**Hand-over after customer visit: conveyors and small automation**

The customer builds conveyors and pick-and-place heads. They need a compact rectangular photoelectric sensor that tells whether an object is nearer than a distance the fitter sets. Black and white goods run mixed, with a rail behind them. Both colours must switch at nearly the same distance.

**Use**
- Set distance anywhere from 40 to 200 mm, with a visible spot for aiming.
- Set with a 0.4 x 2.5 mm screwdriver, over several turns. The setting must survive shocks of 500 m/s². Fitters keep turning at the end of the range, and nothing may jam or break.
- A second screwdriver control selects light-on or dark-on.
- Output and signal-margin lights, visible from above and from the sides.

**Fit**
- Space: 12 mm wide, 23 mm deep, 37 mm tall, lead excluded. At most 30 g with the lead, because some ride on grippers.
- Existing brackets: two M3 screws, 25.4 mm apart, entering the sensor from either side, tightened to 0.54 N m.
- Lead of 300 mm, give or take 20, with a male four-pin M8 x 1 plug to IEC 61076-2-104. The plug is tightened to 0.3 N m. People pull on the lead: allow 80 N.

**Electrical**
- 12 to 24 V DC, at most 35 mA for itself.
- PNP output, 100 mA, responding within 1 ms.
- Pin 1 supply, 2 mode input, 3 zero volts, 4 output.

**Environment**
- IP67, as water can pool over the sensors when the lines are rinsed. -25 to 55 °C.

**Business**
- 100,000 a year. A middle-priced catalogue product: cost matters, but a false trip costs the customer more. A failed unit is replaced whole.

## Design

Positions below are behind the front face and above the bottom face of the body.

## What the brief asks in numbers

- Colour: white card returns about 15 times the light of black. Brightness falls with distance squared, so a brightness threshold set at 200 mm on white would trip at 200/√15 = 52 mm on black.
- Mounting screw: 0.54 N m / (0.2 x 3 mm) = 900 N.
- Plug: 0.3 N m / (0.2 x 8 mm) = 190 N.
- Lead: 80 N. IP67: 0.01 N/mm² of water pressure.

## Judging distance, not brightness

1. **Triangulation.** A lower lens throws a red spot. An upper lens images it on a photodiode with a near and a far segment. The image moves with distance, whatever the colour.

2. **Lenses one above the other.** Side by side, two 7 mm lenses, even trimmed to 6.2 mm, need 12.4 mm plus walls, and only 12 mm is allowed. Stacked, they fit behind an 18 mm window between the mounting screws. The spacing is 8.5 mm and the focal length 9.1 mm.

3. **Move the receiver lens to set the distance.** From 40 to 200 mm the image shifts 8.5 x 9.1 x (1/40 - 1/200) = 1.5 mm. At 200 mm the image of an 8 mm spot is only 0.36 mm wide, so a potentiometer that weighs the two segments cannot cover the range. Moving the photodiode would flex its wiring. The lens has no wires.

4. **Travel of 2 mm.** The segments divide at height 20.1 mm. The image falls there at 40 mm with the lens at 18.3, and at 200 mm with it at 19.7. The carrier runs from 18.0 to 20.0, so both ends have reserve for tolerances.

## A screw that cannot be overturned

5. **M2 x 0.4 brass screw, five turns.** The useful 1.38 mm takes 3.4 turns. Clockwise sets farther.

6. **Run-off thread instead of stops or a clutch.** Hard stops would put the screwdriver's whole torque into a small plastic nut. A clutch needs more pieces in a 3.8 mm bore. Screw and nut therefore have only 1.2 mm of thread each. At the top the nut leaves the thread, and the spring offers it back on reversal. At the bottom the carrier sits on its floor and the adjuster lifts one pitch, within 0.5 mm of room, and idles. The screwdriver's push restarts it.

7. **Two 1 mm steel rods and one spring.** One bore, 6.3 mm long, guides the carrier; a shorter, looser one stops it turning. The spring, an estimated 1 to 1.7 N, bears 2.8 mm beside the screw. It holds the nut on one flank and the long bore against its rod. Carrier and lens weigh less than 0.5 g, so 500 m/s² gives at most 0.25 N.

8. **One holder as reference.** The emitter lens, rods, board and the adjuster's thrust face all sit on one black PBT-GF30 moulding. Case tolerances stay out of the distance setting.

## A case that a finished lead can enter

9. **Opening on the side.** The plug's 9.4 mm grip cannot pass the 5.4 mm cable seat. The seat is therefore split between case and side cover, and the lead is laid in complete with its moulded-on TPU bush. Holder and board enter the same way.

10. **Glass-filled PBT.** Zinc is over four times as dense and cannot be laser-welded to a window. Window and indicator cover are copolyester, chosen as a fellow polyester for welding.

11. **Brass mounting sleeves.** They are 10.8 mm long, threaded right through for screws from either side, and end in 4.5 mm heads that stand 0.2 mm proud of the case. Round a bracket's 3.4 mm hole a head bears on 6.8 mm², so 900 N gives 132 MPa, and half-hard brass yields at 170 or more. The waist has 4.9 mm² round the thread; the first turn, still inside the head, takes about a third of the load, which leaves 600 N, or 123 MPa. Plastic rims of 4.6 mm² would take about 200 MPa and bed in. Between the heads a 3.9 mm waist, knurled against turning, leaves 0.46 mm of plastic behind the front pockets; at 4.5 mm it would be 0.16.

12. **Cable pull.** The bush is fused to the jacket over 5 mm: 80 / (π x 4 x 5) = 1.3 MPa. Its 7 mm inner flange bears on the cover's tongue and, after yielding 0.1 mm, on the case wall. A fork on the cover hooks behind the case wall.

## Two shafts through a wet roof

13. **Radial O-rings.** The gap between the 2.6 mm shaft and 3.8 mm gland is 0.6 mm. A 0.8 mm cord is squeezed by 25%. Hubs with 0.05 mm radial play centre the shafts. Both are acetal, with the mould's parting kept off the seal land.

14. **Mode selector.** A blade turns a bought two-position switch. Lugs stop it after 100°. At 0.06 N m, about the most that the slot passes on, each of the two lugs takes 60 / (2 x 1.34) = 22 N, or about 34 MPa on 0.66 mm².

15. **Dome.** It rises 1.8 mm above the legend panels and 1.0 mm above the screw heads, so the lamps show from the sides.

## Electronics and plug

16. **Pulsed light.** 80 mA for 3 µs in every 100 µs averages 2.4 mA. Ten pulses fit in 1 ms, enough to require several agreeing samples. A tinned brass shield covers the photodiode input.

17. **Plug.** A nickel-plated coupling sleeve turns on an insert of the case's PBT-GF30, between the insert's lip and the overmould, with 0.6 mm of end float. The lip carries 190 N on 5.1 mm², or 37 MPa. Unfilled polyamide, warm and moist, yields near 30 MPa; the filled PBT takes up hardly any water and by estimate holds over 80 MPa at 55 °C. It stretches less before it cracks, so the pins are pressed in with 0.01 mm, like the rods.

## Making 100,000 a year

- Case: injection moulded round the mounting sleeves. One core leaves by the open side; slides form top, bottom and front. Inner walls have 0.5° draft.
- Side cover and panels: simple two-part moulds.
- Window and lenses: moulded in polished tools, gated at the edge.
- Holder and carrier: moulded along the light path. Rod bores and nut thread are cut afterwards in jigs for alignment.
- Adjuster: moulded onto the knurled lead screw.
- Lead screw, mounting sleeves, coupling sleeve: turned from brass bar.
- Pins: headed from wire. Shield: progressive die. Spring: coiled.
- Plug insert: moulded with a thick cup, then turned to leave the 0.3 mm wall behind the lip. The pin holes are reamed, as moulding alone cannot hold a press of 0.01 mm.
- Bush and plug overmould: moulded on the lead.
- Bought: O-rings 2.5 x 0.8, rods 1 x 14, mode switch.

## Putting it together

1. Mould the bush on the cable. Slip the coupling sleeve on the insert, press the pins, solder the cores and overmould.
2. Populate the board, fit shield and switch, load and test.
3. Put spring and carrier in the holder, press in the rods, bond both lenses.
4. Solder the lead to the board outside the case.
5. Slide the holder in sideways, then forward into the lower tunnel, and glue it. Add board and bush; seal the jacket's end with hot melt.
6. Screw the adjuster into the nut. Fit selector and O-rings, weld the indicator cover, bond the panels.
7. Weld the window. Glue and clamp the side cover. Test for leaks and range.

## Verdict on each target

- **40 to 200 mm:** met by geometry; optics to be tested. The far end is coarse: near 200 mm, 10 mm of distance is about a twentieth of a turn.
- **Visible spot:** red at 680 nm, 8 mm across at 200 mm; brightness to be tested.
- **Black and white alike:** to be tested.
- **0.4 x 2.5 mm screwdriver:** met, slots 0.6 mm wide across 2.6 mm heads.
- **Several turns:** met, 3.4 turns.
- **No jamming at the ends:** the nut runs free by geometry. Restarting and wear of the thread to be tested; at the 200 mm setting only 0.3 mm of thread engages.
- **Setting under shock:** 1 N against 0.25 N by estimate; to be tested.
- **Light-on/dark-on:** met by the two-position switch.
- **Two lights:** the dome clears the screw heads; brightness from the sides to be tested.
- **Space:** met, 10.8 x 20.3 x 33.6 mm over bosses, bush and dome, within 12 x 23 x 37.
- **Mass:** met. A body filled solid would weigh 10 g, the lead about 7.5 g, brass 3.4 g and plug plastics 1 g, so under 22 g of the 30 allowed.
- **M3 screws at 25.4 mm, either side:** met.
- **0.54 N m on those screws:** met by the sum. The 900 N stays in brass, at 132 MPa round the bracket's hole and 123 in the waist against 170, and no plastic is clamped.
- **Lead and plug:** met, 300 mm, M8 x 1, four pins wired in the order asked. Pin places and cup must still be compared with the drawings in IEC 61076-2-104. 0.3 N m: 37 MPa on the lip against over 80 by estimate; the torque and the pins' press fit must be tested before release.
- **80 N pull:** to be tested.
- **35 mA:** to be tested; the 0.72 W rating allows 30 mA at 24 V.
- **12 to 24 V supply, 100 mA PNP, mode input, 1 ms:** to be tested.
- **False trips:** the pulse rate leaves time for several samples to agree; to be tested with the rail behind and under stray light.
- **IP67, -25 to 55 °C:** to be tested. The copolyester-to-PBT weld needs its own trial first.
- **Middle price:** not costed; pieces, tools and assembly must be priced at 100,000 a year before release.

design.py (build123d, millimetres) builds the pieces and their assembly, and ends with product, the parts list, where each made piece names the folder of its shop programs. Its other words: bodies: what moves as one, the first standing still; joins: how the copies of a body hold; joints: a tree, each at 0 in the pose drawn; after: joints that move first; holds_by: the pair that keeps a setting, or hand, or load; stops: copies that meet at the end of a range; couples: gears, screws, belts and cables; springs: their two ends; cables: drawn only; order: each copy with the way it comes from, and how far; show: about six seconds of the product at work; stands: false if it is held, hung or bolted down; mounted: what a wall, door or bench holds; along: threaded on before the wire is fixed; yearly: how many are made in a year; spec: the ratings, loads, sizes and flows of such a product; harnesses: wires and cables with their ends, holds and runs, cut to length; fills: oil, gas, sand, potting or vacuum in a vessel, not drawn.

FILE: design.py
"""Distance-settable photoelectric sensor with a 0.3 m lead and a four-pin M8 plug."""
from math import copysign, radians, sin, sqrt, tan

from build123d import *


# Case: x across, y back from the front face, z up from the bottom face
WIDTH, DEPTH, HEIGHT = 10.4, 20, 31
WALL, THIN, DRAFT, PLAY, FIT, BOND = 1, 0.8, 0.5, 0.1, 0.05, 0.1
CORNER_R, EDGE_R, SLOPE = 2.8, 0.5, 7
SIDE, MID = WIDTH / 2, HEIGHT / 2
INNER, SEAM = SIDE - WALL, SIDE - THIN
MOUNT_PITCH, BOSS_D, BOSS_H = 25.4, 4.5, 0.2
MOUNTS = [(CORNER_R, MID + way * MOUNT_PITCH / 2) for way in (-1, 1)]
BAND_W, BAND_DEEP, BAND_END, BAND_H = 8.6, 0.1, 2.9, 4
NOTCH_W, NOTCH_L, NOTCH_DEEP = 2.1, 1, 0.4
POCKETS, POCKET_PITCH, POCKET_ROWS, POCKET_W, POCKET_H, POCKET_DEEP = 7, 1, 24.2, 0.5, 0.8, 0.4
WINDOW_W, WINDOW_H, WINDOW_R, LEDGE = 7.8, 18, 0.9, 0.6
COVER_Y, COVER_JOG, COVER_TOP, JOG_Z = 5.2, 0.5, 29.1, 5
GROOVES, GROOVE_PITCH, GROOVE_W, GROOVE_DEEP = 5, 0.9, 0.45, 0.25
ROOM_Y, ROOM_TOP = 6.3, 27.3
SLEEVE_D, SLEEVE_L, MOUNT_THREAD, MOUNT_LEAD, LEAD_IN = 3.9, 2 * (SIDE + BOSS_H), 3, 0.5, 0.15  # ISO M3 x 0.5

# Top
TOP_W, TOP_FRONT, TOP_BACK, TOP_R = 8.4, 4.8, 19.1, 1.5
TOP_T = 1.3
DECK = HEIGHT - TOP_T
DOME_Y, DOME_W, DOME_L, DOME_H, DOME_R = 11.5, 7.8, 3.8, 2.3, 1.7
PANEL_W, PANEL_FRONT, PANEL_BACK, PANEL_PROUD, PANEL_R = 7.2, 5.2, 18.4, 0.5, 0.6
BAY_Y, BAY_W, BAY_X, PIT_X, PIT_D, PIT_DEEP = 15.3, 2, 1.9, 2.8, 0.7, 0.3
ADJUSTER_Y, SELECTOR_Y, ADJUSTER_TURN, SELECTOR_TURN = 7.1, 15.7, 10, 50
HEAD_D, HEAD_H, SLOT_W, SLOT_DEEP, DIMPLE_D, DIMPLE_DEEP, DIMPLE_PITCH = 2.6, 2.6, 0.6, 0.9, 0.5, 0.05, 1.5
SLOT_FLARE_AT, SLOT_FLARE = 0.7, 30
SHAFT_BORE = HEAD_D + 2 * PLAY
RING_BORE, RING_CORD, GLAND_BORE, GLAND_W = 2.5, 0.8, 3.8, 1.1  # 25% squeeze
HUB_D, HUB_H, HUB_FLAT, STEM_D, LUG_W = GLAND_BORE - 2 * FIT, 0.5, 1.7, 2, 1.2
SEAT_DEEP = GLAND_W + HUB_H

EMITTER_Z, RECEIVER_Z, LENS_D, LAND_D, LAND_L, LAND_DEEP = 10.4, 18.9, 7, 7.2, 9.4, 0.05
TUNNEL_W = WINDOW_W - 2 * LEDGE
TUNNELS = [(EMITTER_Z - TUNNEL_W / 2, EMITTER_Z + TUNNEL_W / 2), (EMITTER_Z + TUNNEL_W / 2 + THIN, MID + WINDOW_H / 2 - LEDGE)]
LENS_Y, LENS_R, LENS_CONIC, LENS_RIM, LENS_FLATS = 3.3, 5.25, -0.6, 0.5, 6.2  # asphere of focal length 9.1, an 8 mm spot at 200 mm
SPIGOT_D, THROAT_Y, THROAT_D, STOP_D = 5.1, 8.3, 2.2, 1.6
DETECTOR_Z, NEAR_L, FAR_L = 20.1, 3.2, 1.2  # the long near segment sees in to 20 mm
HOLDER_W, HOLDER_Y, HOLDER_FOOT, HOLDER_TOP, BAFFLE_Y = 2 * (INNER - FIT), 6.4, 6.9, 26, 10.1
DIVIDER_TOP, CHAMBER_TOP, CHAMBER_W, POST_WALL = 14.7, 24.9, 6.5, 1.2
POSTS, POST_D = [(-2.6, DIVIDER_TOP - POST_WALL / 2), (2.6, CHAMBER_TOP - POST_WALL / 2)], 1

# Distance drive: endless, as the nut runs off the short thread past either end of the five turns
SCREW_D, SCREW_PITCH, TURNS = 2, 0.4, 5  # ISO M2 x 0.4
STROKE, DROP = TURNS * SCREW_PITCH, 0.9
RISE = STROKE - DROP
THREAD_L = (STROKE + SCREW_PITCH) / 2  # of screw and nut alike
SHANK_D, PILOT_L, KNURL_L, BACK_OUT = 1.5, 0.5, 2, 0.5
CARRIER_W, CARRIER_BACK, NUT_D, NUT_TOP = 6.3, 9.95, 3.4, 4.8
THREAD_TOP = RECEIVER_Z + RISE + NUT_TOP - THREAD_L - HOLDER_TOP  # from the hub's thrust face
ROD_D, ROD_HOLE, ROD_L, ROD_X, ROD_Y, ROD_FOOT = 1, 0.99, 14, 2.1, 8.9, 13
SPRING_D, SPRING_WIRE, SPRING_TOP = 1.6, 0.2, HOLDER_TOP - WALL
SPRING_L = SPRING_TOP - RECEIVER_Z

# Electronics
BOARD_W, BOARD_T, BOARD_Y, BOARD_FOOT, BOARD_TOP = 8.2, 0.8, 12.4, 5.2, 27.1
BOARD_BACK = BOARD_Y + BOARD_T
SHIELD_W, SHIELD_L, SHIELD_H, SHIELD_T, SHIELD_Z = 6, 7.6, 1.4, 0.15, 18.8
EYE_W, EYE_FOOT = 2.4, 18.4
SWITCH_W, SWITCH_L, SWITCH_H, SWITCH_TOP = 4.4, 4.2, 3.4, 27
ROTOR_D, ROTOR_H, BLADE_W, BLADE_L, BLADE_TIP = 2.8, 1.8, 1.8, 1.4, 0.25
PADS_Z, PAD_PITCH, CORES_VIA = 12.1, 1.5, (0, 13.55, 8.3)

# Lead and plug: M8 x 1 male, four pins, IEC 61076-2-104; lengths from the plug's mouth
CABLE_D, CABLE_L = 4, 300
JACKET_IN, CORE_L, CORE_D, CORE_PITCH, FAN_L = 2.4, 6.3, 1.1, 1.4, 4
BUSH_D, BUSH_SEAT, BUSH_OUT, FLANGE_D, FLANGE_T, TONGUE_W = 5.6, 5.4, 2.6, 7, 1.3, 7.2
LIP_D, LIP_L, LIP_R, CUP_D, CUP_L = 6.7, 2, 0.3, 5.5, 6.5
COUPLING_BORE, INSERT_D, INSERT_L, KEY_D, KEY_AT, KEY_END = 6.2, 6.1, 13.2, 5.5, 11.9, 12.6
PIN_D, PIN_HOLE, PIN_NOSE, PIN_TIP, PIN_TURN = 1, 0.99, 0.4, 0.3, 120
PINS = [(way * apart / 2, y) for way in (1, -1) for apart, y in ((3.4, 0.5), (2.15, -1.45))]
BUCKET_D, BUCKET_L, BUCKET_BORE, BUCKET_DEEP = 1.4, 1.6, 0.8, 1.2
JACKET_AT = INSERT_L + BUCKET_L + FAN_L
PLUG_THREAD, PLUG_PITCH, NECK_D, NECK_L, GRIP_D, GRIP_AT, GRIP_END = 8, 1, 6.85, 1, 9.4, 8, 10.8
END_FLOAT = 0.6  # of the coupling sleeve
BOOT_AT, BOOT_END = GRIP_END + END_FLOAT, 26.8
BOOT = [(8.2, BOOT_AT), (8.2, 14.5), (7.2, 15), (7, 17.5), (5.8, 20), (5.4, BOOT_END)]  # diameter, place
BOOT_RINGS_AT, BOOT_RING_PITCH, BOOT_RING_R, BOOT_EDGE_R = 13, 0.8, 0.1, 0.4
FLEX_AT, FLEX_PITCH, FLEX_W, FLEX_D, FLEX_WEB = 23.2, 2.2, 1, 4.6, 1.4

LIFT = GRIP_D / 2
PLUG_AT = (13, 17.6, 0)
LOOP = [(0, 24, -7), (0, 30, -21), (0, 26, -55), (2, 40, -92), (6, 78, -94), (10, 100, -58), (13, 80, -16)]
SENSOR = Pos(0, 0, LIFT)
PLUG = SENSOR * Pos(PLUG_AT) * Rot(-90, 0, 0)
CONTACTS = PLUG * Rot(0, 0, -PIN_TURN)
EXIT = Plane((0, DEPTH - SLOPE / 2, SLOPE / 2), x_dir=(1, 0, 0), z_dir=(0, 1, -1))
GLAND = SENSOR * EXIT.location
UP, DOWN = (Align.CENTER, Align.CENTER, Align.MIN), (Align.CENTER, Align.CENTER, Align.MAX)


def front(y):
    """The plane y behind the front face, looking forward."""
    return Plane.XZ.offset(-y)


def strip(width, start, end, radius=0):
    """A rectangle, centred across the sketch, from start to end along it."""
    with BuildSketch(mode=Mode.PRIVATE) as shape:
        with Locations((0, (start + end) / 2)):
            Rectangle(width, end - start)
        if radius:
            fillet(shape.vertices(), radius)
    return shape.sketch


def turned(*points):
    """A solid of revolution about Z through (diameter, z) points."""
    with BuildPart(mode=Mode.PRIVATE) as solid:
        with BuildSketch(Plane.XZ):
            Polygon(*[(d / 2, z) for d, z in points], align=None)
        revolve(axis=Axis.Z)
    return solid.part


def side_outline():
    with BuildSketch() as outline:
        Polygon((0, 0), (DEPTH - SLOPE, 0), (DEPTH, SLOPE), (DEPTH, HEIGHT), (0, HEIGHT), align=None)
        fillet(outline.vertices().group_by(Axis.X)[0], CORNER_R)
    return outline.sketch


def cover_outline():
    """The seam steps back round both mounting bosses."""
    back = COVER_Y + COVER_JOG
    with BuildSketch() as outline:
        Polygon((back, 0), (DEPTH - SLOPE, 0), (DEPTH, SLOPE), (DEPTH, COVER_TOP), (back, COVER_TOP),
                (back, HEIGHT - JOG_Z + COVER_JOG), (COVER_Y, HEIGHT - JOG_Z - COVER_JOG),
                (COVER_Y, JOG_Z + COVER_JOG), (back, JOG_Z - COVER_JOG), align=None)
        fillet(outline.vertices().group_by(Axis.Y)[-1].sort_by(Axis.X)[0], EDGE_R)
    return outline.sketch


def room_outline():
    cut = SLOPE + WALL * (sqrt(2) - 1)
    with BuildSketch() as outline:
        Polygon((ROOM_Y, WALL), (DEPTH - cut, WALL), (DEPTH - WALL, cut), (DEPTH - WALL, ROOM_TOP), (ROOM_Y, ROOM_TOP), align=None)
        fillet(outline.vertices(), EDGE_R)
    return outline.sketch


def room():
    """The inside of the case, open to the side cover."""
    with BuildPart() as inside:
        with BuildSketch(Plane.YZ.offset(SEAM)):
            add(room_outline())
        extrude(amount=-SEAM - INNER, taper=DRAFT)
    return inside.part


def tongue(gap=0.0, past=0.0):
    """The part of the sloping wall that belongs to the side cover and shuts on the bush."""
    half = TONGUE_W / 2 + gap
    with BuildPart() as wedge:
        with BuildSketch(EXIT.offset(past)):
            Polygon((0, PLAY - half), (SEAM, -half), (SEAM, half), (0, half - PLAY), align=None)
        extrude(amount=-WALL - PLAY - 2 * past)
    return wedge.part


def mount_sleeve():
    """The mounting sleeve before it is threaded: two heads that meet the brackets, and a knurled waist."""
    end, neck = SLEEVE_L / 2, SLEEVE_L / 2 - THIN
    return turned((0, -end), (BOSS_D, -end), (BOSS_D, -neck), (SLEEVE_D, -neck),
                  (SLEEVE_D, neck), (BOSS_D, neck), (BOSS_D, end), (0, end))


def screw_way():
    """The adjuster's gland, which goes on down into the upper tunnel as room for the nut."""
    return Pos(0, ADJUSTER_Y, DECK) * Cylinder(GLAND_BORE / 2, DECK - TUNNELS[1][1] + WALL, align=DOWN, mode=Mode.PRIVATE)


def make_case():
    with BuildPart() as case:
        with BuildSketch(Plane.YZ):
            add(side_outline())
        extrude(amount=SIDE, both=True)
        draft(case.faces().sort_by(Axis.Y)[-1], Plane.YZ.offset(SIDE), -DRAFT)
        left, right = case.faces().filter_by(Axis.X).sort_by(Axis.X)
        fillet(left.edges() + right.edges().filter_by(lambda e: e.center().Y < DEPTH - SLOPE), EDGE_R)
        # moulded round the threaded sleeves, whose heads are the mounting bosses
        with Locations(Plane.YZ), Locations(MOUNTS):
            add(mount_sleeve(), mode=Mode.SUBTRACT)
        # sunk bands round the front corners, with their notches and pockets
        with BuildSketch(Plane.YZ):
            with Locations((BAND_END / 2, MID)), GridLocations(0, HEIGHT - BAND_H, 1, 2):
                Rectangle(BAND_END, BAND_H)
            offset(side_outline(), -BAND_DEEP, mode=Mode.SUBTRACT)
        extrude(amount=BAND_W / 2, both=True, mode=Mode.SUBTRACT)
        with Locations([(0, BAND_END + NOTCH_L / 2, z) for z in (0, HEIGHT)]), GridLocations(BAND_W - NOTCH_W, 0, 2, 1):
            Box(NOTCH_W, NOTCH_L, 2 * NOTCH_DEEP, mode=Mode.SUBTRACT)
        with BuildSketch(front(0)), Locations((0, MID)), GridLocations(POCKET_PITCH, POCKET_ROWS, POCKETS, 2):
            Rectangle(POCKET_W, POCKET_H)
        extrude(amount=-POCKET_DEEP, mode=Mode.SUBTRACT)
        # rebate for the side cover
        with BuildSketch(Plane.YZ.offset(SEAM)):
            offset(cover_outline(), BOND, kind=Kind.INTERSECTION)
        extrude(amount=WALL, mode=Mode.SUBTRACT)
        # room and cable seat
        add([room(), tongue(BOND, 2 * PLAY)], mode=Mode.SUBTRACT)
        with Locations(EXIT):
            Cylinder(BUSH_SEAT / 2, 3 * WALL, mode=Mode.SUBTRACT)
        # window seat, and two lens tunnels with a light-tight wall between them
        with BuildSketch(front(0)), Locations((0, MID)):
            RectangleRounded(WINDOW_W + 2 * BOND, WINDOW_H + 2 * BOND, WINDOW_R + BOND)
        extrude(amount=-WALL, mode=Mode.SUBTRACT)
        with BuildSketch(front(WALL)):
            add([strip(TUNNEL_W, foot, top, EDGE_R) for foot, top in TUNNELS])
        extrude(amount=-ROOM_Y, taper=DRAFT, mode=Mode.SUBTRACT)
        # seat of the indicator cover
        with BuildSketch(Plane.XY.offset(DECK)):
            offset(strip(TOP_W, TOP_FRONT, TOP_BACK, TOP_R), BOND)
        extrude(amount=TOP_T, mode=Mode.SUBTRACT)
        # lamp opening, O-ring glands with their lead-ins, and the selector's stop sectors
        with BuildSketch(Plane.XY.offset(DECK)), Locations((0, DOME_Y)):
            SlotOverall(DOME_W - 2 * WALL, DOME_L - 2 * WALL)
        extrude(amount=-3 * WALL, taper=DRAFT, mode=Mode.SUBTRACT)
        add(screw_way(), mode=Mode.SUBTRACT)
        with Locations((0, SELECTOR_Y, DECK)):
            CounterBoreHole(STEM_D / 2 + PLAY, GLAND_BORE / 2, SEAT_DEEP, 3 * WALL)
        with Locations([(0, y, DECK) for y in (ADJUSTER_Y, SELECTOR_Y)]):
            Cone(GLAND_BORE / 2, GLAND_BORE / 2 + LEAD_IN, LEAD_IN, align=DOWN, mode=Mode.SUBTRACT)
        with BuildSketch(Plane((0, SELECTOR_Y, DECK))):
            apex = -LUG_W / 2 / sin(radians(SELECTOR_TURN))
            spread = (SIDE - apex) * tan(radians(SELECTOR_TURN))
            with PolarLocations(0, 2):
                Polygon((apex, 0), (SIDE, -spread), (SIDE, spread), align=None)
            Circle(GLAND_BORE / 2, mode=Mode.INTERSECT)
        extrude(amount=-3 * WALL, mode=Mode.SUBTRACT)
    return case.part


def make_side_cover():
    with BuildPart() as cover:
        with BuildSketch(Plane.YZ.offset(SEAM)):
            add(cover_outline())
        extrude(amount=THIN)
        with Locations(EXIT), Locations([(SIDE, 0, -GROOVE_PITCH * (k + 1)) for k in range(GROOVES)]):
            Box(2 * GROOVE_DEEP, HEIGHT, GROOVE_W, mode=Mode.SUBTRACT)
        # half of the cable seat, backed against the bush's pull by a fork that lies behind the case's wall
        add(tongue())
        with BuildSketch(EXIT.offset(-WALL - PLAY)):
            Rectangle(SEAM, TONGUE_W + 2 * THIN, align=(Align.MIN, Align.CENTER))
            Circle(FLANGE_D / 2 + PLAY, mode=Mode.SUBTRACT)
        extrude(amount=-WALL)
        with Locations(EXIT):
            Cylinder(BUSH_SEAT / 2, 3 * WALL, mode=Mode.SUBTRACT)
        # a step that locates it, and a rib behind the board's edge
        with BuildSketch(Plane.YZ.offset(SEAM)):
            offset(room_outline(), -BOND)
        extrude(amount=INNER - SEAM)
        with BuildSketch(Plane.YZ.offset(INNER)), Locations((BOARD_BACK + BOND + THIN / 2, 0)):
            add(strip(THIN, RECEIVER_Z, ROOM_TOP - WALL))
        extrude(amount=-THIN / 2)
    return cover.part


def make_window():
    with BuildPart() as window:
        with BuildSketch():
            RectangleRounded(WINDOW_W, WINDOW_H, WINDOW_R)
        extrude(amount=WALL)
        # polished lands before the two lenses
        with BuildSketch(Plane.XY.offset(WALL)):
            with Locations((0, EMITTER_Z - MID)):
                Circle(LAND_D / 2)
            with Locations((0, RECEIVER_Z - MID)):
                SlotOverall(LAND_L, LAND_D, rotation=90)
        extrude(amount=-LAND_DEEP, mode=Mode.SUBTRACT)
    return window.part


def dome(inset=0):
    with BuildPart() as cap:
        with BuildSketch(), Locations((0, DOME_Y)):
            SlotOverall(DOME_W - 2 * inset, DOME_L - 2 * inset)
        extrude(amount=TOP_T + DOME_H - inset)
        fillet(cap.edges().group_by(Axis.Z)[-1], DOME_R - inset)
    return cap.part


def panel_outline(gap=0.0):
    """The raised field round the dome, with a bay on each side of the selector."""
    with BuildSketch() as outline:
        add(strip(PANEL_W + 2 * gap, PANEL_FRONT - gap, PANEL_BACK + gap, PANEL_R + gap))
        with Locations((0, BAY_Y)), GridLocations(PANEL_W, 0, 2, 1):
            SlotOverall(PANEL_W - 2 * (BAY_X + gap), BAY_W - 2 * gap, mode=Mode.SUBTRACT)
    return outline.sketch


def make_indicator_cover():
    with BuildPart() as cover:
        with BuildSketch():
            add(strip(TOP_W, TOP_FRONT, TOP_BACK, TOP_R))
        extrude(amount=TOP_T)
        with BuildSketch(Plane.XY.offset(TOP_T)):
            add(panel_outline(BOND))
        extrude(amount=PANEL_PROUD - THIN, mode=Mode.SUBTRACT)  # panel recesses
        add(dome())
        add(dome(WALL), mode=Mode.SUBTRACT)
        with Locations([(0, y) for y in (ADJUSTER_Y, SELECTOR_Y)]):
            Hole(SHAFT_BORE / 2, TOP_T)
        with Locations((PIT_X, BAY_Y, TOP_T)):
            Hole(PIT_D / 2, PIT_DEEP)
    return cover.part


def panel(shaft_y):
    with BuildPart() as plate:
        with BuildSketch(mode=Mode.PRIVATE) as halves:
            add(panel_outline())
            with Locations((0, DOME_Y)):
                SlotOverall(DOME_W + 2 * BOND, DOME_L + 2 * BOND, mode=Mode.SUBTRACT)
        extrude(halves.faces().sort_by_distance((0, shaft_y, 0))[0], THIN)
        fillet(plate.edges().group_by(Axis.Z)[-1], PLAY)
        with Locations((0, shaft_y)):
            Hole(SHAFT_BORE / 2)
    return plate.part


def make_front_panel():
    return panel(ADJUSTER_Y)


def make_rear_panel():
    return panel(SELECTOR_Y)


def slotted_shaft(hub_top, hub_foot):
    """Head, plain seal land, and the hub that centres them in the gland; the deck is z = 0."""
    spread = SLOT_W / 2 + (HEAD_D / 2 - SLOT_FLARE_AT) * tan(radians(SLOT_FLARE))
    with BuildPart() as shaft:
        add(turned((0, hub_foot), (HUB_D, hub_foot), (HUB_D, hub_top), (HEAD_D, hub_top), (HEAD_D, HEAD_H), (0, HEAD_H)))
        fillet(shaft.edges().group_by(Axis.Z)[-1], 2 * PLAY)
        with BuildSketch(Plane.XY.offset(HEAD_H)):
            Rectangle(SLOT_W, HUB_D)
            with PolarLocations(0, 2):
                Polygon((-SLOT_W / 2, SLOT_FLARE_AT), (SLOT_W / 2, SLOT_FLARE_AT), (spread, HEAD_D / 2), (-spread, HEAD_D / 2), align=None)
        extrude(amount=-SLOT_DEEP, mode=Mode.SUBTRACT)
        with Locations((0, 0, HEAD_H)), GridLocations(DIMPLE_PITCH, 0, 2, 1):
            Hole(DIMPLE_D / 2, DIMPLE_DEEP)
        split(bisect_by=front(-HUB_FLAT), keep=Keep.BOTTOM)  # a flat that keeps the gate's scar off the bore
    return shaft.part


def make_adjuster():
    """Spring and screwdriver both press the hub onto the holder's bridge. Past the near end it backs out
    by one pitch and idles on the nut, until the screwdriver's push starts the thread again."""
    with BuildPart() as adjuster:
        add(slotted_shaft(-GLAND_W - BACK_OUT, HOLDER_TOP - DECK))
        with Locations((0, 0, HOLDER_TOP - DECK)):
            Cylinder(SHANK_D / 2, KNURL_L, align=UP, mode=Mode.SUBTRACT)
    return adjuster.part


def make_selector():
    with BuildPart() as selector:
        add(slotted_shaft(-GLAND_W, -SEAT_DEEP))
        with BuildSketch(Plane.XY.offset(-SEAT_DEEP)):
            Circle(HUB_D / 2)
            Rectangle(WIDTH, LUG_W, mode=Mode.INTERSECT)
            Circle(STEM_D / 2)
        extrude(amount=ROOM_TOP + SEAT_DEEP - DECK)  # stem and stop lugs
        with Locations((0, 0, ROOM_TOP - DECK)):
            Box(THIN, BLADE_W, BLADE_L, align=DOWN)  # pointed blade in the switch's rotor
        chamfer(selector.edges().group_by(Axis.Z)[0], BLADE_TIP)
    return selector.part


def make_lead_screw():
    """Pilot, thread, run-off neck, and from z = 0 up the knurled shank that the adjuster is moulded on."""
    foot = THREAD_TOP - THREAD_L
    with BuildPart() as screw:
        add(turned((0, foot - PILOT_L), (SHANK_D, foot - PILOT_L), (SHANK_D, foot), (SCREW_D, foot), (SCREW_D, THREAD_TOP),
                   (SHANK_D, THREAD_TOP), (SHANK_D, KNURL_L), (0, KNURL_L)))
        chamfer(screw.edges().sort_by(Axis.Z)[0], LEAD_IN)
    return screw.part


def make_lens():
    across, along = LENS_R / sqrt(1 + LENS_CONIC), LENS_R / (1 + LENS_CONIC)
    with BuildPart() as lens:
        with BuildSketch(Plane.XZ):
            Polygon((0, -LENS_RIM), (SPIGOT_D / 2, -LENS_RIM), (SPIGOT_D / 2, 0), (LENS_D / 2, 0), (LENS_D / 2, LENS_R), (0, LENS_R), align=None)
            with Locations((0, LENS_RIM - along * sqrt(1 - (LENS_D / 2 / across) ** 2))):
                Ellipse(across, along, mode=Mode.INTERSECT)
        revolve(axis=Axis.Z)
        Box(LENS_FLATS, LENS_FLATS, LENS_D, mode=Mode.INTERSECT)
    return lens.part


def light_cone():
    """The seat that centres a lens and the bore that narrows behind it, from z = 0 down."""
    end, seat = LENS_Y - BAFFLE_Y, SPIGOT_D + FIT
    return turned((0, 0), (0, end), (STOP_D, end), (THROAT_D, LENS_Y - THROAT_Y), (seat, -LENS_RIM), (seat, 0))


def carrier_way():
    """The pocket in the holder's front: its floor is the carrier's near stop, its roof the bridge."""
    with BuildPart() as way:
        with BuildSketch(front(HOLDER_Y)):
            add(strip(HOLDER_W - 2 * THIN, RECEIVER_Z - DROP - CARRIER_W / 2, SPRING_TOP, 2 * PLAY))
        extrude(amount=HOLDER_Y - BAFFLE_Y, taper=DRAFT)
        with BuildSketch(Plane.XY.offset(HOLDER_TOP)):
            add(strip(SCREW_D + 4 * PLAY, LENS_Y, ADJUSTER_Y + SCREW_D / 2 + 2 * PLAY, SCREW_D / 2))
        extrude(amount=-2 * WALL)
    return way.part


def make_holder(drilled=True):
    with BuildPart() as holder:
        for top, back in ((HOLDER_TOP, BAFFLE_Y + THIN), (CHAMBER_TOP, BOARD_Y)):
            with BuildSketch(front(HOLDER_Y)):
                add(strip(HOLDER_W, HOLDER_FOOT, top, EDGE_R))
            extrude(amount=HOLDER_Y - back, taper=DRAFT)
        # the square emitter barrel locates the holder in the case's lower tunnel
        with BuildSketch(front(HOLDER_Y)):
            offset(strip(TUNNEL_W, *TUNNELS[0], EDGE_R), -PLAY)
        extrude(amount=HOLDER_Y - LENS_Y, taper=DRAFT)
        with Locations(front(LENS_Y)), Locations((0, EMITTER_Z)):
            add(light_cone(), mode=Mode.SUBTRACT)
        add(carrier_way(), mode=Mode.SUBTRACT)
        for foot, top, floor in ((HOLDER_FOOT + THIN, DIVIDER_TOP - POST_WALL, BAFFLE_Y), (DIVIDER_TOP, CHAMBER_TOP - POST_WALL, BAFFLE_Y + THIN)):
            with BuildSketch(front(BOARD_Y)):
                add(strip(CHAMBER_W, foot, top, 2 * PLAY))
            extrude(amount=BOARD_Y - floor, taper=DRAFT, mode=Mode.SUBTRACT)
        with BuildSketch(front(BAFFLE_Y + THIN)):
            add(strip(EYE_W, RECEIVER_Z - DROP, DETECTOR_Z + NEAR_L, EDGE_R))
        extrude(amount=THIN, mode=Mode.SUBTRACT)
        with BuildSketch(front(BOARD_Y)), Locations(POSTS):
            Circle(POST_D / 2 - FIT)
        extrude(amount=-BOARD_T)
        if drilled:
            with Locations((0, ROD_Y, HOLDER_TOP)), GridLocations(2 * ROD_X, 0, 2, 1):
                Hole(ROD_HOLE / 2, HOLDER_TOP - ROD_FOOT)
    return holder.part


def thread_way():
    """The slot under the nut, open to the back, for the screw's thread and the light from near objects."""
    with BuildPart() as way:
        with BuildSketch():
            add(strip(THROAT_D, -THROAT_D / 2, CARRIER_W, SCREW_D / 2))
        extrude(amount=NUT_TOP - THREAD_L)
    return way.part


def make_carrier(drilled=True):
    """The origin is where the screw's axis crosses the lens's. The long bore guides it and the short one keeps it from turning.
    The spring bears beside the screw, so it holds the long bore canted against its rod as well as the nut on one flank."""
    reach, rod = ADJUSTER_Y - LENS_Y, ROD_Y - ADJUSTER_Y
    with BuildPart() as carrier:
        with BuildSketch(front(0)):
            RectangleRounded(CARRIER_W, CARRIER_W, 2 * PLAY)
        extrude(amount=ADJUSTER_Y - CARRIER_BACK, taper=DRAFT)
        with Locations((0, rod - SPRING_D / 2 - 2 * PLAY)):
            Box(CARRIER_W, CARRIER_W, CARRIER_W, align=(Align.MAX, Align.MIN, Align.MIN), mode=Mode.SUBTRACT)  # spring seat
        with BuildSketch(front(0)):
            RectangleRounded(LENS_FLATS, LENS_FLATS, WALL)
        extrude(amount=reach, taper=DRAFT)
        Cylinder(NUT_D / 2, NUT_TOP, align=UP)
        with Locations(front(-reach)):
            add(light_cone(), mode=Mode.SUBTRACT)
        add(thread_way(), mode=Mode.SUBTRACT)
        if drilled:
            Cylinder(SCREW_D / 2, NUT_TOP, align=UP, mode=Mode.SUBTRACT)
            for x, play in ((ROD_X, FIT), (-ROD_X, PLAY)):
                with Locations((x, rod)):
                    Hole((ROD_D + play) / 2)
    return carrier.part


def make_rod():
    with BuildPart() as rod:
        Cylinder(ROD_D / 2, ROD_L, align=UP)
        chamfer(rod.edges().filter_by(GeomType.CIRCLE), PLAY)
    return rod.part


def make_spring():
    with BuildPart() as spring:
        Cylinder(SPRING_D / 2, SPRING_L, align=UP)
        Hole(SPRING_D / 2 - SPRING_WIRE)
    return spring.part


def make_board():
    with BuildPart() as board:
        with BuildSketch():
            add(strip(BOARD_W, BOARD_FOOT, BOARD_TOP))
            with Locations(POSTS):
                Circle(POST_D / 2, mode=Mode.SUBTRACT)
        extrude(amount=BOARD_T)
    return board.part


def make_shield():
    with BuildPart() as shield:
        with BuildSketch(Plane.XZ):
            add(strip(SHIELD_W, -SHIELD_H, SHIELD_H, 2 * SHIELD_T))
            add(strip(SHIELD_W - 2 * SHIELD_T, -WALL, SHIELD_H - SHIELD_T, SHIELD_T), mode=Mode.SUBTRACT)
        extrude(amount=SHIELD_L / 2, both=True)
        split(bisect_by=Plane.XY)
        with BuildSketch():
            add(strip(EYE_W, EYE_FOOT - SHIELD_Z, SHIELD_L, 2 * SHIELD_T))
        extrude(amount=SHIELD_H, mode=Mode.SUBTRACT)
    return shield.part


def make_switch():
    with BuildPart() as switch:
        with BuildSketch():
            add(strip(SWITCH_W, BOARD_BACK - SELECTOR_Y, BOARD_BACK - SELECTOR_Y + SWITCH_L))
        extrude(amount=-SWITCH_H)
        Hole((ROTOR_D + PLAY) / 2, ROTOR_H)
    return switch.part


def make_rotor():
    with BuildPart() as rotor:
        Cylinder(ROTOR_D / 2, ROTOR_H, align=DOWN)
        Box(THIN + 3 * PLAY, BLADE_W + 3 * PLAY, BLADE_L, align=DOWN, mode=Mode.SUBTRACT)
    return rotor.part


def make_o_ring():
    with BuildPart() as ring:
        Torus((RING_BORE + RING_CORD) / 2, RING_CORD / 2)
    return ring.part


def make_threaded_sleeve():
    with BuildPart() as sleeve:
        add(mount_sleeve())
        Hole(MOUNT_THREAD / 2)
    return sleeve.part


def make_bush():
    """Moulded onto the jacket; its inner flange takes the cable's pull to the wall."""
    inner = -WALL - PLAY
    return turned((CABLE_D, inner - FLANGE_T), (FLANGE_D, inner - FLANGE_T), (FLANGE_D, inner), (BUSH_D, inner), (BUSH_D, 0),
                  (FLANGE_D, 0), (FLANGE_D, THIN), (BUSH_SEAT, BUSH_OUT), (CABLE_D, BUSH_OUT))


def make_plug_insert():
    """Insulating cup and pin carrier in one, with a groove that keys the overmould."""
    floor = CUP_D - 2 * CUP_L * tan(radians(DRAFT))
    with BuildPart() as insert:
        add(turned((0, CUP_L), (floor, CUP_L), (CUP_D, 0), (LIP_D, 0), (LIP_D, LIP_L), (INSERT_D, LIP_L), (INSERT_D, KEY_AT),
                   (KEY_D, KEY_AT), (KEY_D, KEY_END), (INSERT_D, KEY_END), (INSERT_D, INSERT_L), (0, INSERT_L)))
        fillet(insert.edges().group_by(Axis.Z)[0].sort_by(SortBy.RADIUS)[-1], LIP_R)
        with Locations((0, 0, INSERT_L)), Locations(PINS):
            Hole(PIN_HOLE / 2)
    return insert.part


def make_pin():
    end = INSERT_L + BUCKET_L
    with BuildPart() as pin:
        add(turned((0, PIN_TIP), (PIN_D, PIN_TIP), (PIN_D, INSERT_L), (BUCKET_D, INSERT_L), (BUCKET_D, end),
                   (BUCKET_BORE, end), (BUCKET_BORE, end - BUCKET_DEEP), (0, end - BUCKET_DEEP)))
        fillet(pin.edges().sort_by(Axis.Z)[0], PIN_NOSE)
    return pin.part


def make_coupling_sleeve():
    bore, neck = COUPLING_BORE, GRIP_AT - NECK_L
    with BuildPart() as sleeve:
        add(turned((bore, LIP_L), (NECK_D, LIP_L), (PLUG_THREAD, LIP_L + (PLUG_THREAD - NECK_D) / 2), (PLUG_THREAD, neck),
                   (NECK_D, neck), (NECK_D, GRIP_AT), (GRIP_D, GRIP_AT), (GRIP_D, GRIP_END), (bore, GRIP_END)))
        chamfer(sleeve.edges().filter_by(GeomType.CIRCLE).group_by(SortBy.RADIUS)[-1], 2 * LEAD_IN)
    return sleeve.part


def make_overmould():
    with BuildPart() as boot:
        add(turned((0, BOOT_AT), *BOOT, (0, BOOT_END)))
        fillet(boot.edges().filter_by(GeomType.CIRCLE).sort_by(Axis.Z)[1:], BOOT_EDGE_R)
        with Locations([(0, 0, BOOT_RINGS_AT + k * BOOT_RING_PITCH) for k in (-1, 0, 1)]):
            Torus(BOOT[0][0] / 2, BOOT_RING_R, mode=Mode.SUBTRACT)
        # bend relief: three slots above and below, between two side webs
        with BuildSketch(*[Plane.XY.offset(FLEX_AT + k * FLEX_PITCH) for k in (-1, 0, 1)]):
            Circle(GRIP_D / 2)
            Circle(FLEX_D / 2, mode=Mode.SUBTRACT)
            Rectangle(GRIP_D, FLEX_WEB, mode=Mode.SUBTRACT)
        extrude(amount=FLEX_W / 2, both=True, mode=Mode.SUBTRACT)
        add(wired_insert(), mode=Mode.SUBTRACT)
    return boot.part


def wired_insert():
    """What stands in the overmould's tool: insert, pins, the cores that fan out to them, and the jacket."""
    with BuildPart() as wired:
        add(make_plug_insert())
        for x, y in PINS:
            with Locations((x, y, CUP_L)):
                Cylinder(BUCKET_D / 2, INSERT_L + BUCKET_L - CUP_L, align=UP)
            ends = (x, y, JACKET_AT - FAN_L), (copysign(CORE_PITCH / 2, x), copysign(CORE_PITCH / 2, y), JACKET_AT)
            with BuildSketch(*[Plane(end) for end in ends]):
                Circle(CORE_D / 2)
            loft()
        with Locations((0, 0, JACKET_AT)):
            Cylinder(CABLE_D / 2, BOOT_END + FAN_L - JACKET_AT, align=UP)
    return wired.part.rotate(Axis.Z, -PIN_TURN)


def at(x, y, z, frame=SENSOR):
    """A point of the sensor or the plug, in the product's frame."""
    return list((frame * Pos(x, y, z)).position)


if __name__ == "__main__":
    lens, o_ring, sleeve, rod, pin = make_lens(), make_o_ring(), make_threaded_sleeve(), make_rod(), make_pin()
    panels = SENSOR * Pos(0, 0, HEIGHT + PANEL_PROUD - THIN)
    assembly = Compound(children=[
        SENSOR * make_case(),  # Case-1
        SENSOR * make_side_cover(),  # Side cover-1
        SENSOR * Location((0, WALL, MID), (90, 0, 0)) * make_window(),  # Window-1
        *[SENSOR * Location((0, y, z), (0, 90, 0)) * sleeve for y, z in MOUNTS],  # Threaded sleeve
        SENSOR * Pos(0, 0, DECK) * make_indicator_cover(),  # Indicator cover-1
        panels * make_front_panel(),  # Front panel-1
        panels * make_rear_panel(),  # Rear panel-1
        SENSOR * Location((0, ADJUSTER_Y, DECK), ADJUSTER_TURN) * make_adjuster(),  # Adjuster-1
        SENSOR * Location((0, SELECTOR_Y, DECK), SELECTOR_TURN) * make_selector(),  # Selector-1
        *[SENSOR * Pos(0, y, DECK - gland / 2) * o_ring for y, gland in ((ADJUSTER_Y, GLAND_W + BACK_OUT), (SELECTOR_Y, GLAND_W))],  # O-ring
        SENSOR * Pos(0, ADJUSTER_Y, HOLDER_TOP) * make_lead_screw(),  # Lead screw-1
        SENSOR * make_holder(),  # Optical holder-1
        SENSOR * Pos(0, ADJUSTER_Y, RECEIVER_Z) * make_carrier(),  # Lens carrier-1
        *[SENSOR * Location((0, LENS_Y, z), (90, 0, 0)) * lens for z in (EMITTER_Z, RECEIVER_Z)],  # Lens
        *[SENSOR * Pos(x, ROD_Y, ROD_FOOT) * rod for x in (ROD_X, -ROD_X)],  # Guide rod
        SENSOR * Pos(-ROD_X, ROD_Y, RECEIVER_Z) * make_spring(),  # Bias spring-1
        SENSOR * Location((0, BOARD_BACK, 0), (90, 0, 0)) * make_board(),  # Board-1
        SENSOR * Location((0, BOARD_Y, SHIELD_Z), (90, 0, 0)) * make_shield(),  # Shield-1
        SENSOR * Pos(0, SELECTOR_Y, SWITCH_TOP) * make_switch(),  # Mode switch-1
        SENSOR * Location((0, SELECTOR_Y, SWITCH_TOP), SELECTOR_TURN) * make_rotor(),  # Switch rotor-1
        GLAND * make_bush(),  # Cable bush-1
        CONTACTS * make_plug_insert(),  # Plug insert-1
        *[CONTACTS * Pos(x, y) * pin for x, y in PINS],  # Pin
        PLUG * make_coupling_sleeve(),  # Coupling sleeve-1
        PLUG * make_overmould(),  # Plug overmould-1
    ])

X, Y, Z = [1, 0, 0], [0, 1, 0], [0, 0, 1]
FORWARD, OUTWARD = [0, -1, 0], list(EXIT.z_dir)
BLACK, CREAM = "#26272a plastic", "#ddd8bd plastic"
CORES = [("+24V", "1", "brown", 0.13), ("MODE", "2", "pink", 0.001), ("GND", "3", "blue", 0.03), ("OUT", "4", "black", 0.1)]
FARTHEST, NEAREST = -360 * RISE / SCREW_PITCH, 360 * DROP / SCREW_PITCH
SWITCH = "two-position rotary switch with detent, 4 mm, side adjust, SMD, 16 V 100 mA"

product = {
    "name": "Distance-settable photoelectric sensor with M8 pigtail",
    "yearly": 100000,
    "pieces": {
        "Case": {"folder": "case", "material": "PBT-GF30", "finish": BLACK},
        "Side cover": {"folder": "side_cover", "material": "PBT-GF30", "finish": BLACK},
        "Window": {"folder": "window", "material": "copolyester", "finish": "clear #b0000f"},
        "Threaded sleeve": {"folder": "threaded_sleeve", "material": "brass C360", "finish": "brass",
                            "threads": [{"male": False, "d": MOUNT_THREAD, "pitch": MOUNT_LEAD, "from": [0, 0, -SLEEVE_L / 2], "to": [0, 0, SLEEVE_L / 2]}]},
        "Indicator cover": {"folder": "indicator_cover", "material": "copolyester", "finish": "clear frosted #8f99c4"},
        "Front panel": {"folder": "front_panel", "material": "PBT-GF30", "finish": BLACK},
        "Rear panel": {"folder": "rear_panel", "material": "PBT-GF30", "finish": BLACK},
        "Adjuster": {"folder": "adjuster", "material": "acetal (POM)", "finish": CREAM},
        "Selector": {"folder": "selector", "material": "acetal (POM)", "finish": CREAM},
        "O-ring": {"bought": f"ORING {RING_BORE}x{RING_CORD}", "material": "rubber NBR"},
        "Lead screw": {"folder": "lead_screw", "material": "brass C360", "finish": "brass",
                       "threads": [{"male": True, "d": SCREW_D, "pitch": SCREW_PITCH, "from": [0, 0, THREAD_TOP - THREAD_L], "to": [0, 0, THREAD_TOP]}]},
        "Optical holder": {"folder": "holder", "material": "PBT-GF30", "finish": BLACK},
        "Lens carrier": {"folder": "carrier", "material": "PBT-GF30", "finish": BLACK,
                         "threads": [{"male": False, "d": SCREW_D, "pitch": SCREW_PITCH, "from": [0, 0, NUT_TOP], "to": [0, 0, NUT_TOP - THREAD_L]}]},
        "Lens": {"folder": "lens", "material": "PC", "finish": "clear #f01020"},
        "Guide rod": {"bought": f"ISO2338 {ROD_D}x{ROD_L}", "material": "stainless steel 303"},
        "Bias spring": {"folder": "spring", "material": "stainless steel 304", "finish": "stainless steel"},
        "Board": {"folder": "board", "material": "FR4", "finish": "green plastic"},  # the firmware, loaded through the UPDI pad at board test, is left out
        "Shield": {"folder": "shield", "material": "brass C260", "finish": "tin"},
        "Mode switch": {"bought": SWITCH, "finish": "black plastic", "grams": 0.15},
        "Switch rotor": {"bought": SWITCH, "finish": "white plastic", "grams": 0.02},
        "Cable bush": {"folder": "bush", "material": "TPU", "finish": BLACK},  # 95 Shore A
        "Plug insert": {"folder": "plug_insert", "material": "PBT-GF30", "finish": "#38343c plastic"},
        "Pin": {"folder": "pin", "material": "brass C260", "finish": "gold"},
        "Coupling sleeve": {"folder": "coupling_sleeve", "material": "brass C360", "finish": "nickel",
                            "threads": [{"male": True, "d": PLUG_THREAD, "pitch": PLUG_PITCH, "from": [0, 0, LIP_L], "to": [0, 0, GRIP_AT - NECK_L]}]},
        "Plug overmould": {"folder": "overmould", "material": "TPU", "finish": BLACK},
    },
    "bodies": {
        "frame": ["Case-1"],
        "adjuster": ["Adjuster-1", "Lead screw-1", "O-ring-1"],
        "carrier": ["Lens carrier-1", "Lens-2"],
        "selector": ["Selector-1", "Switch rotor-1"],
        "coupling": ["Coupling sleeve-1"],
    },
    "joins": [
        ["Side cover-1", "Case-1", "glue"],  # epoxy all round, also along its tongue and round the bush; clamped in a rack while it cures
        ["Window-1", "Case-1", "weld"],  # polyester on polyester, by laser through the window, on the ledge and the wall between the tunnels
        ["Indicator cover-1", "Case-1", "weld"],  # by laser, along the rim and in a closed seam round the dome
        ["Front panel-1", "Indicator cover-1", "glue"],
        ["Rear panel-1", "Indicator cover-1", "glue"],
        *[["Case-1", f"Threaded sleeve-{n}", "overmould"] for n in (1, 2)],
        ["Adjuster-1", "Lead screw-1", "overmould"],
        ["Optical holder-1", "Case-1", "glue"],  # round the barrel and on the closed side, away from the carrier
        *[[f"Guide rod-{n}", "Optical holder-1", "press"] for n in (1, 2)],
        ["Lens-1", "Optical holder-1", "glue"],
        ["Lens-2", "Lens carrier-1", "glue"],
        ["Board-1", "Optical holder-1", "glue"],
        ["Shield-1", "Board-1", "solder"],
        ["Mode switch-1", "Board-1", "solder"],
        *[[f"Pin-{n}", "Plug insert-1", "press"] for n in (1, 2, 3, 4)],
        ["Plug overmould-1", "Plug insert-1", "overmould"],
    ],
    "joints": [
        {"name": "distance", "type": "hinge", "on": "frame", "moves": "adjuster", "at": at(0, ADJUSTER_Y, DECK), "axis": Z,
         "range": [FARTHEST, NEAREST], "holds_by": ["O-ring-1", "Case-1"]},
        {"name": "lens", "type": "slide", "on": "frame", "moves": "carrier", "at": at(ROD_X, ROD_Y, RECEIVER_Z), "axis": Z, "range": [-DROP, RISE]},
        {"name": "mode", "type": "hinge", "on": "frame", "moves": "selector", "at": at(0, SELECTOR_Y, DECK), "axis": Z,
         "range": [-2 * SELECTOR_TURN, 0], "holds_by": ["O-ring-2", "Selector-1"]},  # the switch's own detent holds it too
        {"name": "coupling", "type": "hinge", "on": "frame", "moves": "coupling", "at": at(0, 0, GRIP_AT, PLUG), "axis": Y},
    ],
    "couples": [{"follows": "lens", "drive": "distance", "ratio": -SCREW_PITCH / 360, "between": ["Lens carrier-1", "Lead screw-1"]}],
    "stops": [
        {"joint": "lens", "at": -DROP, "between": ["Lens carrier-1", "Optical holder-1"]},
        *[{"joint": "mode", "at": end, "between": ["Selector-1", "Case-1"]} for end in (-2 * SELECTOR_TURN, 0)],
    ],
    "springs": [{"copy": "Bias spring-1", "from": ["frame", at(-ROD_X, ROD_Y, SPRING_TOP)], "to": ["carrier", at(-ROD_X, ROD_Y, RECEIVER_Z)]}],
    "harnesses": [{
        # plug and bush are moulded onto the lead, and its cores are soldered to the board before both go in together
        "name": "Lead", "after": "Cable bush-1",
        "ends": {"board": {"board": "Board-1", "ref": "J1", "out": [0, 0.08, -1], "row": X},
                 "jacket": {"on": "Cable bush-1", "drawn": "Cable bush-1", "by": "strip", "at": at(0, 0, -JACKET_IN, GLAND), "along": OUTWARD},
                 "plug": {"on": "Plug insert-1", "drawn": "Plug overmould-1", "by": "M8 4", "at": at(0, 0, JACKET_AT, PLUG), "out": Y}},
        "holds": {"bush": {"by": "Cable bush-1", "at": at(0, 0, THIN, GLAND), "along": OUTWARD}},
        "runs": [{"via": ["board", CORE_L, at(*CORES_VIA), "jacket"], "dressed": True},
                 ["jacket", JACKET_IN + THIN, "bush", CABLE_L, *[at(*point) for point in LOOP], "plug"]],
        "wires": [[net, f"board.{pin}", f"jacket.{pin}", f"0.2 mm2 {colour}", amps] for net, pin, colour, amps in CORES],
        "cables": [{"kind": "4x0.2 dark grey PVC cable", "d": CABLE_D, "from": "jacket", "to": "plug",
                    "cores": [[net, pin, pin, colour, amps] for net, pin, colour, amps in CORES]}],
    }],
    "order": [
        {"group": "plug", "steps": [
            {"put": ["Plug insert-1"]},
            {"put": ["Coupling sleeve-1"], "from": Y, "travel": 15},
            {"put": ["Pin-1", "Pin-2", "Pin-3", "Pin-4"], "from": Y, "travel": 15},
            {"put": ["Plug overmould-1"], "from": Y, "travel": 15}]},  # moulded in place
        {"group": "optics", "steps": [
            {"put": ["Optical holder-1"]},
            {"put": ["Bias spring-1"], "from": FORWARD, "travel": 8},
            {"put": ["Lens carrier-1"], "from": FORWARD, "travel": 8},
            {"put": ["Guide rod-1", "Guide rod-2"], "from": Z, "travel": 15},
            {"put": ["Lens-1", "Lens-2"], "from": FORWARD, "travel": 3}]},
        {"group": "electronics", "steps": [
            {"put": ["Board-1"]},
            {"put": ["Shield-1"], "from": FORWARD, "travel": 5},
            {"put": ["Mode switch-1", "Switch rotor-1"], "from": Y, "travel": 5}]},
        {"group": "adjuster", "steps": [
            {"put": ["Lead screw-1"]},
            {"put": ["Adjuster-1"], "from": Z, "travel": 5}]},  # moulded in place
        {"put": ["Case-1"]},
        {"put": ["Threaded sleeve-1", "Threaded sleeve-2"], "from": X, "travel": 12},  # they stand in the case's mould
        {"put": ["@optics"], "path": [[0, 5.2, 0], [12, 0, 0]]},
        {"put": ["@electronics"], "path": [[0, 1.5, 0], [12, 0, 0]]},
        {"put": ["@plug"], "from": X, "travel": 20},
        {"put": ["Cable bush-1"], "from": X, "travel": 12},
        {"put": ["@adjuster"], "from": Z, "travel": 12},  # screwed into the nut
        {"put": ["Selector-1"], "from": Z, "travel": 6},
        {"put": ["O-ring-1", "O-ring-2"], "from": Z, "travel": 5},
        {"put": ["Indicator cover-1"], "from": Z, "travel": 5},
        {"put": ["Front panel-1", "Rear panel-1"], "from": Z, "travel": 5},
        {"put": ["Window-1"], "from": FORWARD, "travel": 5},
        {"put": ["Side cover-1"], "from": X, "travel": 6},
    ],
    "show": [
        {"light": True, "seconds": 1},
        {"move": {"distance": NEAREST}, "seconds": 1},
        {"move": {"distance": FARTHEST}, "seconds": 2},
        {"move": {"mode": -2 * SELECTOR_TURN}, "seconds": 0.8},
        {"move": {"coupling": 360}, "seconds": 0.8},
    ],
    "fills": [{"in": "Case-1", "of": "potting", "litres": 0.0003}],  # hot melt, only round the jacket's end and the cores
    "stands": False,
    "mounted": ["Case-1", "Threaded sleeve-1", "Threaded sleeve-2"],
    "spec": {
        "volts": 24, "watts": 0.72, "ip": 67,
        "work": [{"drive": "distance", "by": "finger", "out": "lens", "travel": STROKE}],  # by a small screwdriver
        "loads": [{"on": "Cable bush-1", "newtons": 80, "way": OUTWARD},
                  {"on": "Threaded sleeve-1", "newtons": 900, "way": X},  # an M3 screw at 0.54 N m
                  {"joint": "mode", "newton_metres": 0.06}],  # about the most that the slot passes on
        "mates": [["Coupling sleeve-1", "M8x1"], ["Threaded sleeve-1", "M3"], ["Threaded sleeve-2", "M3"], ["Case-1", "holes 25.4"]],
    },
}
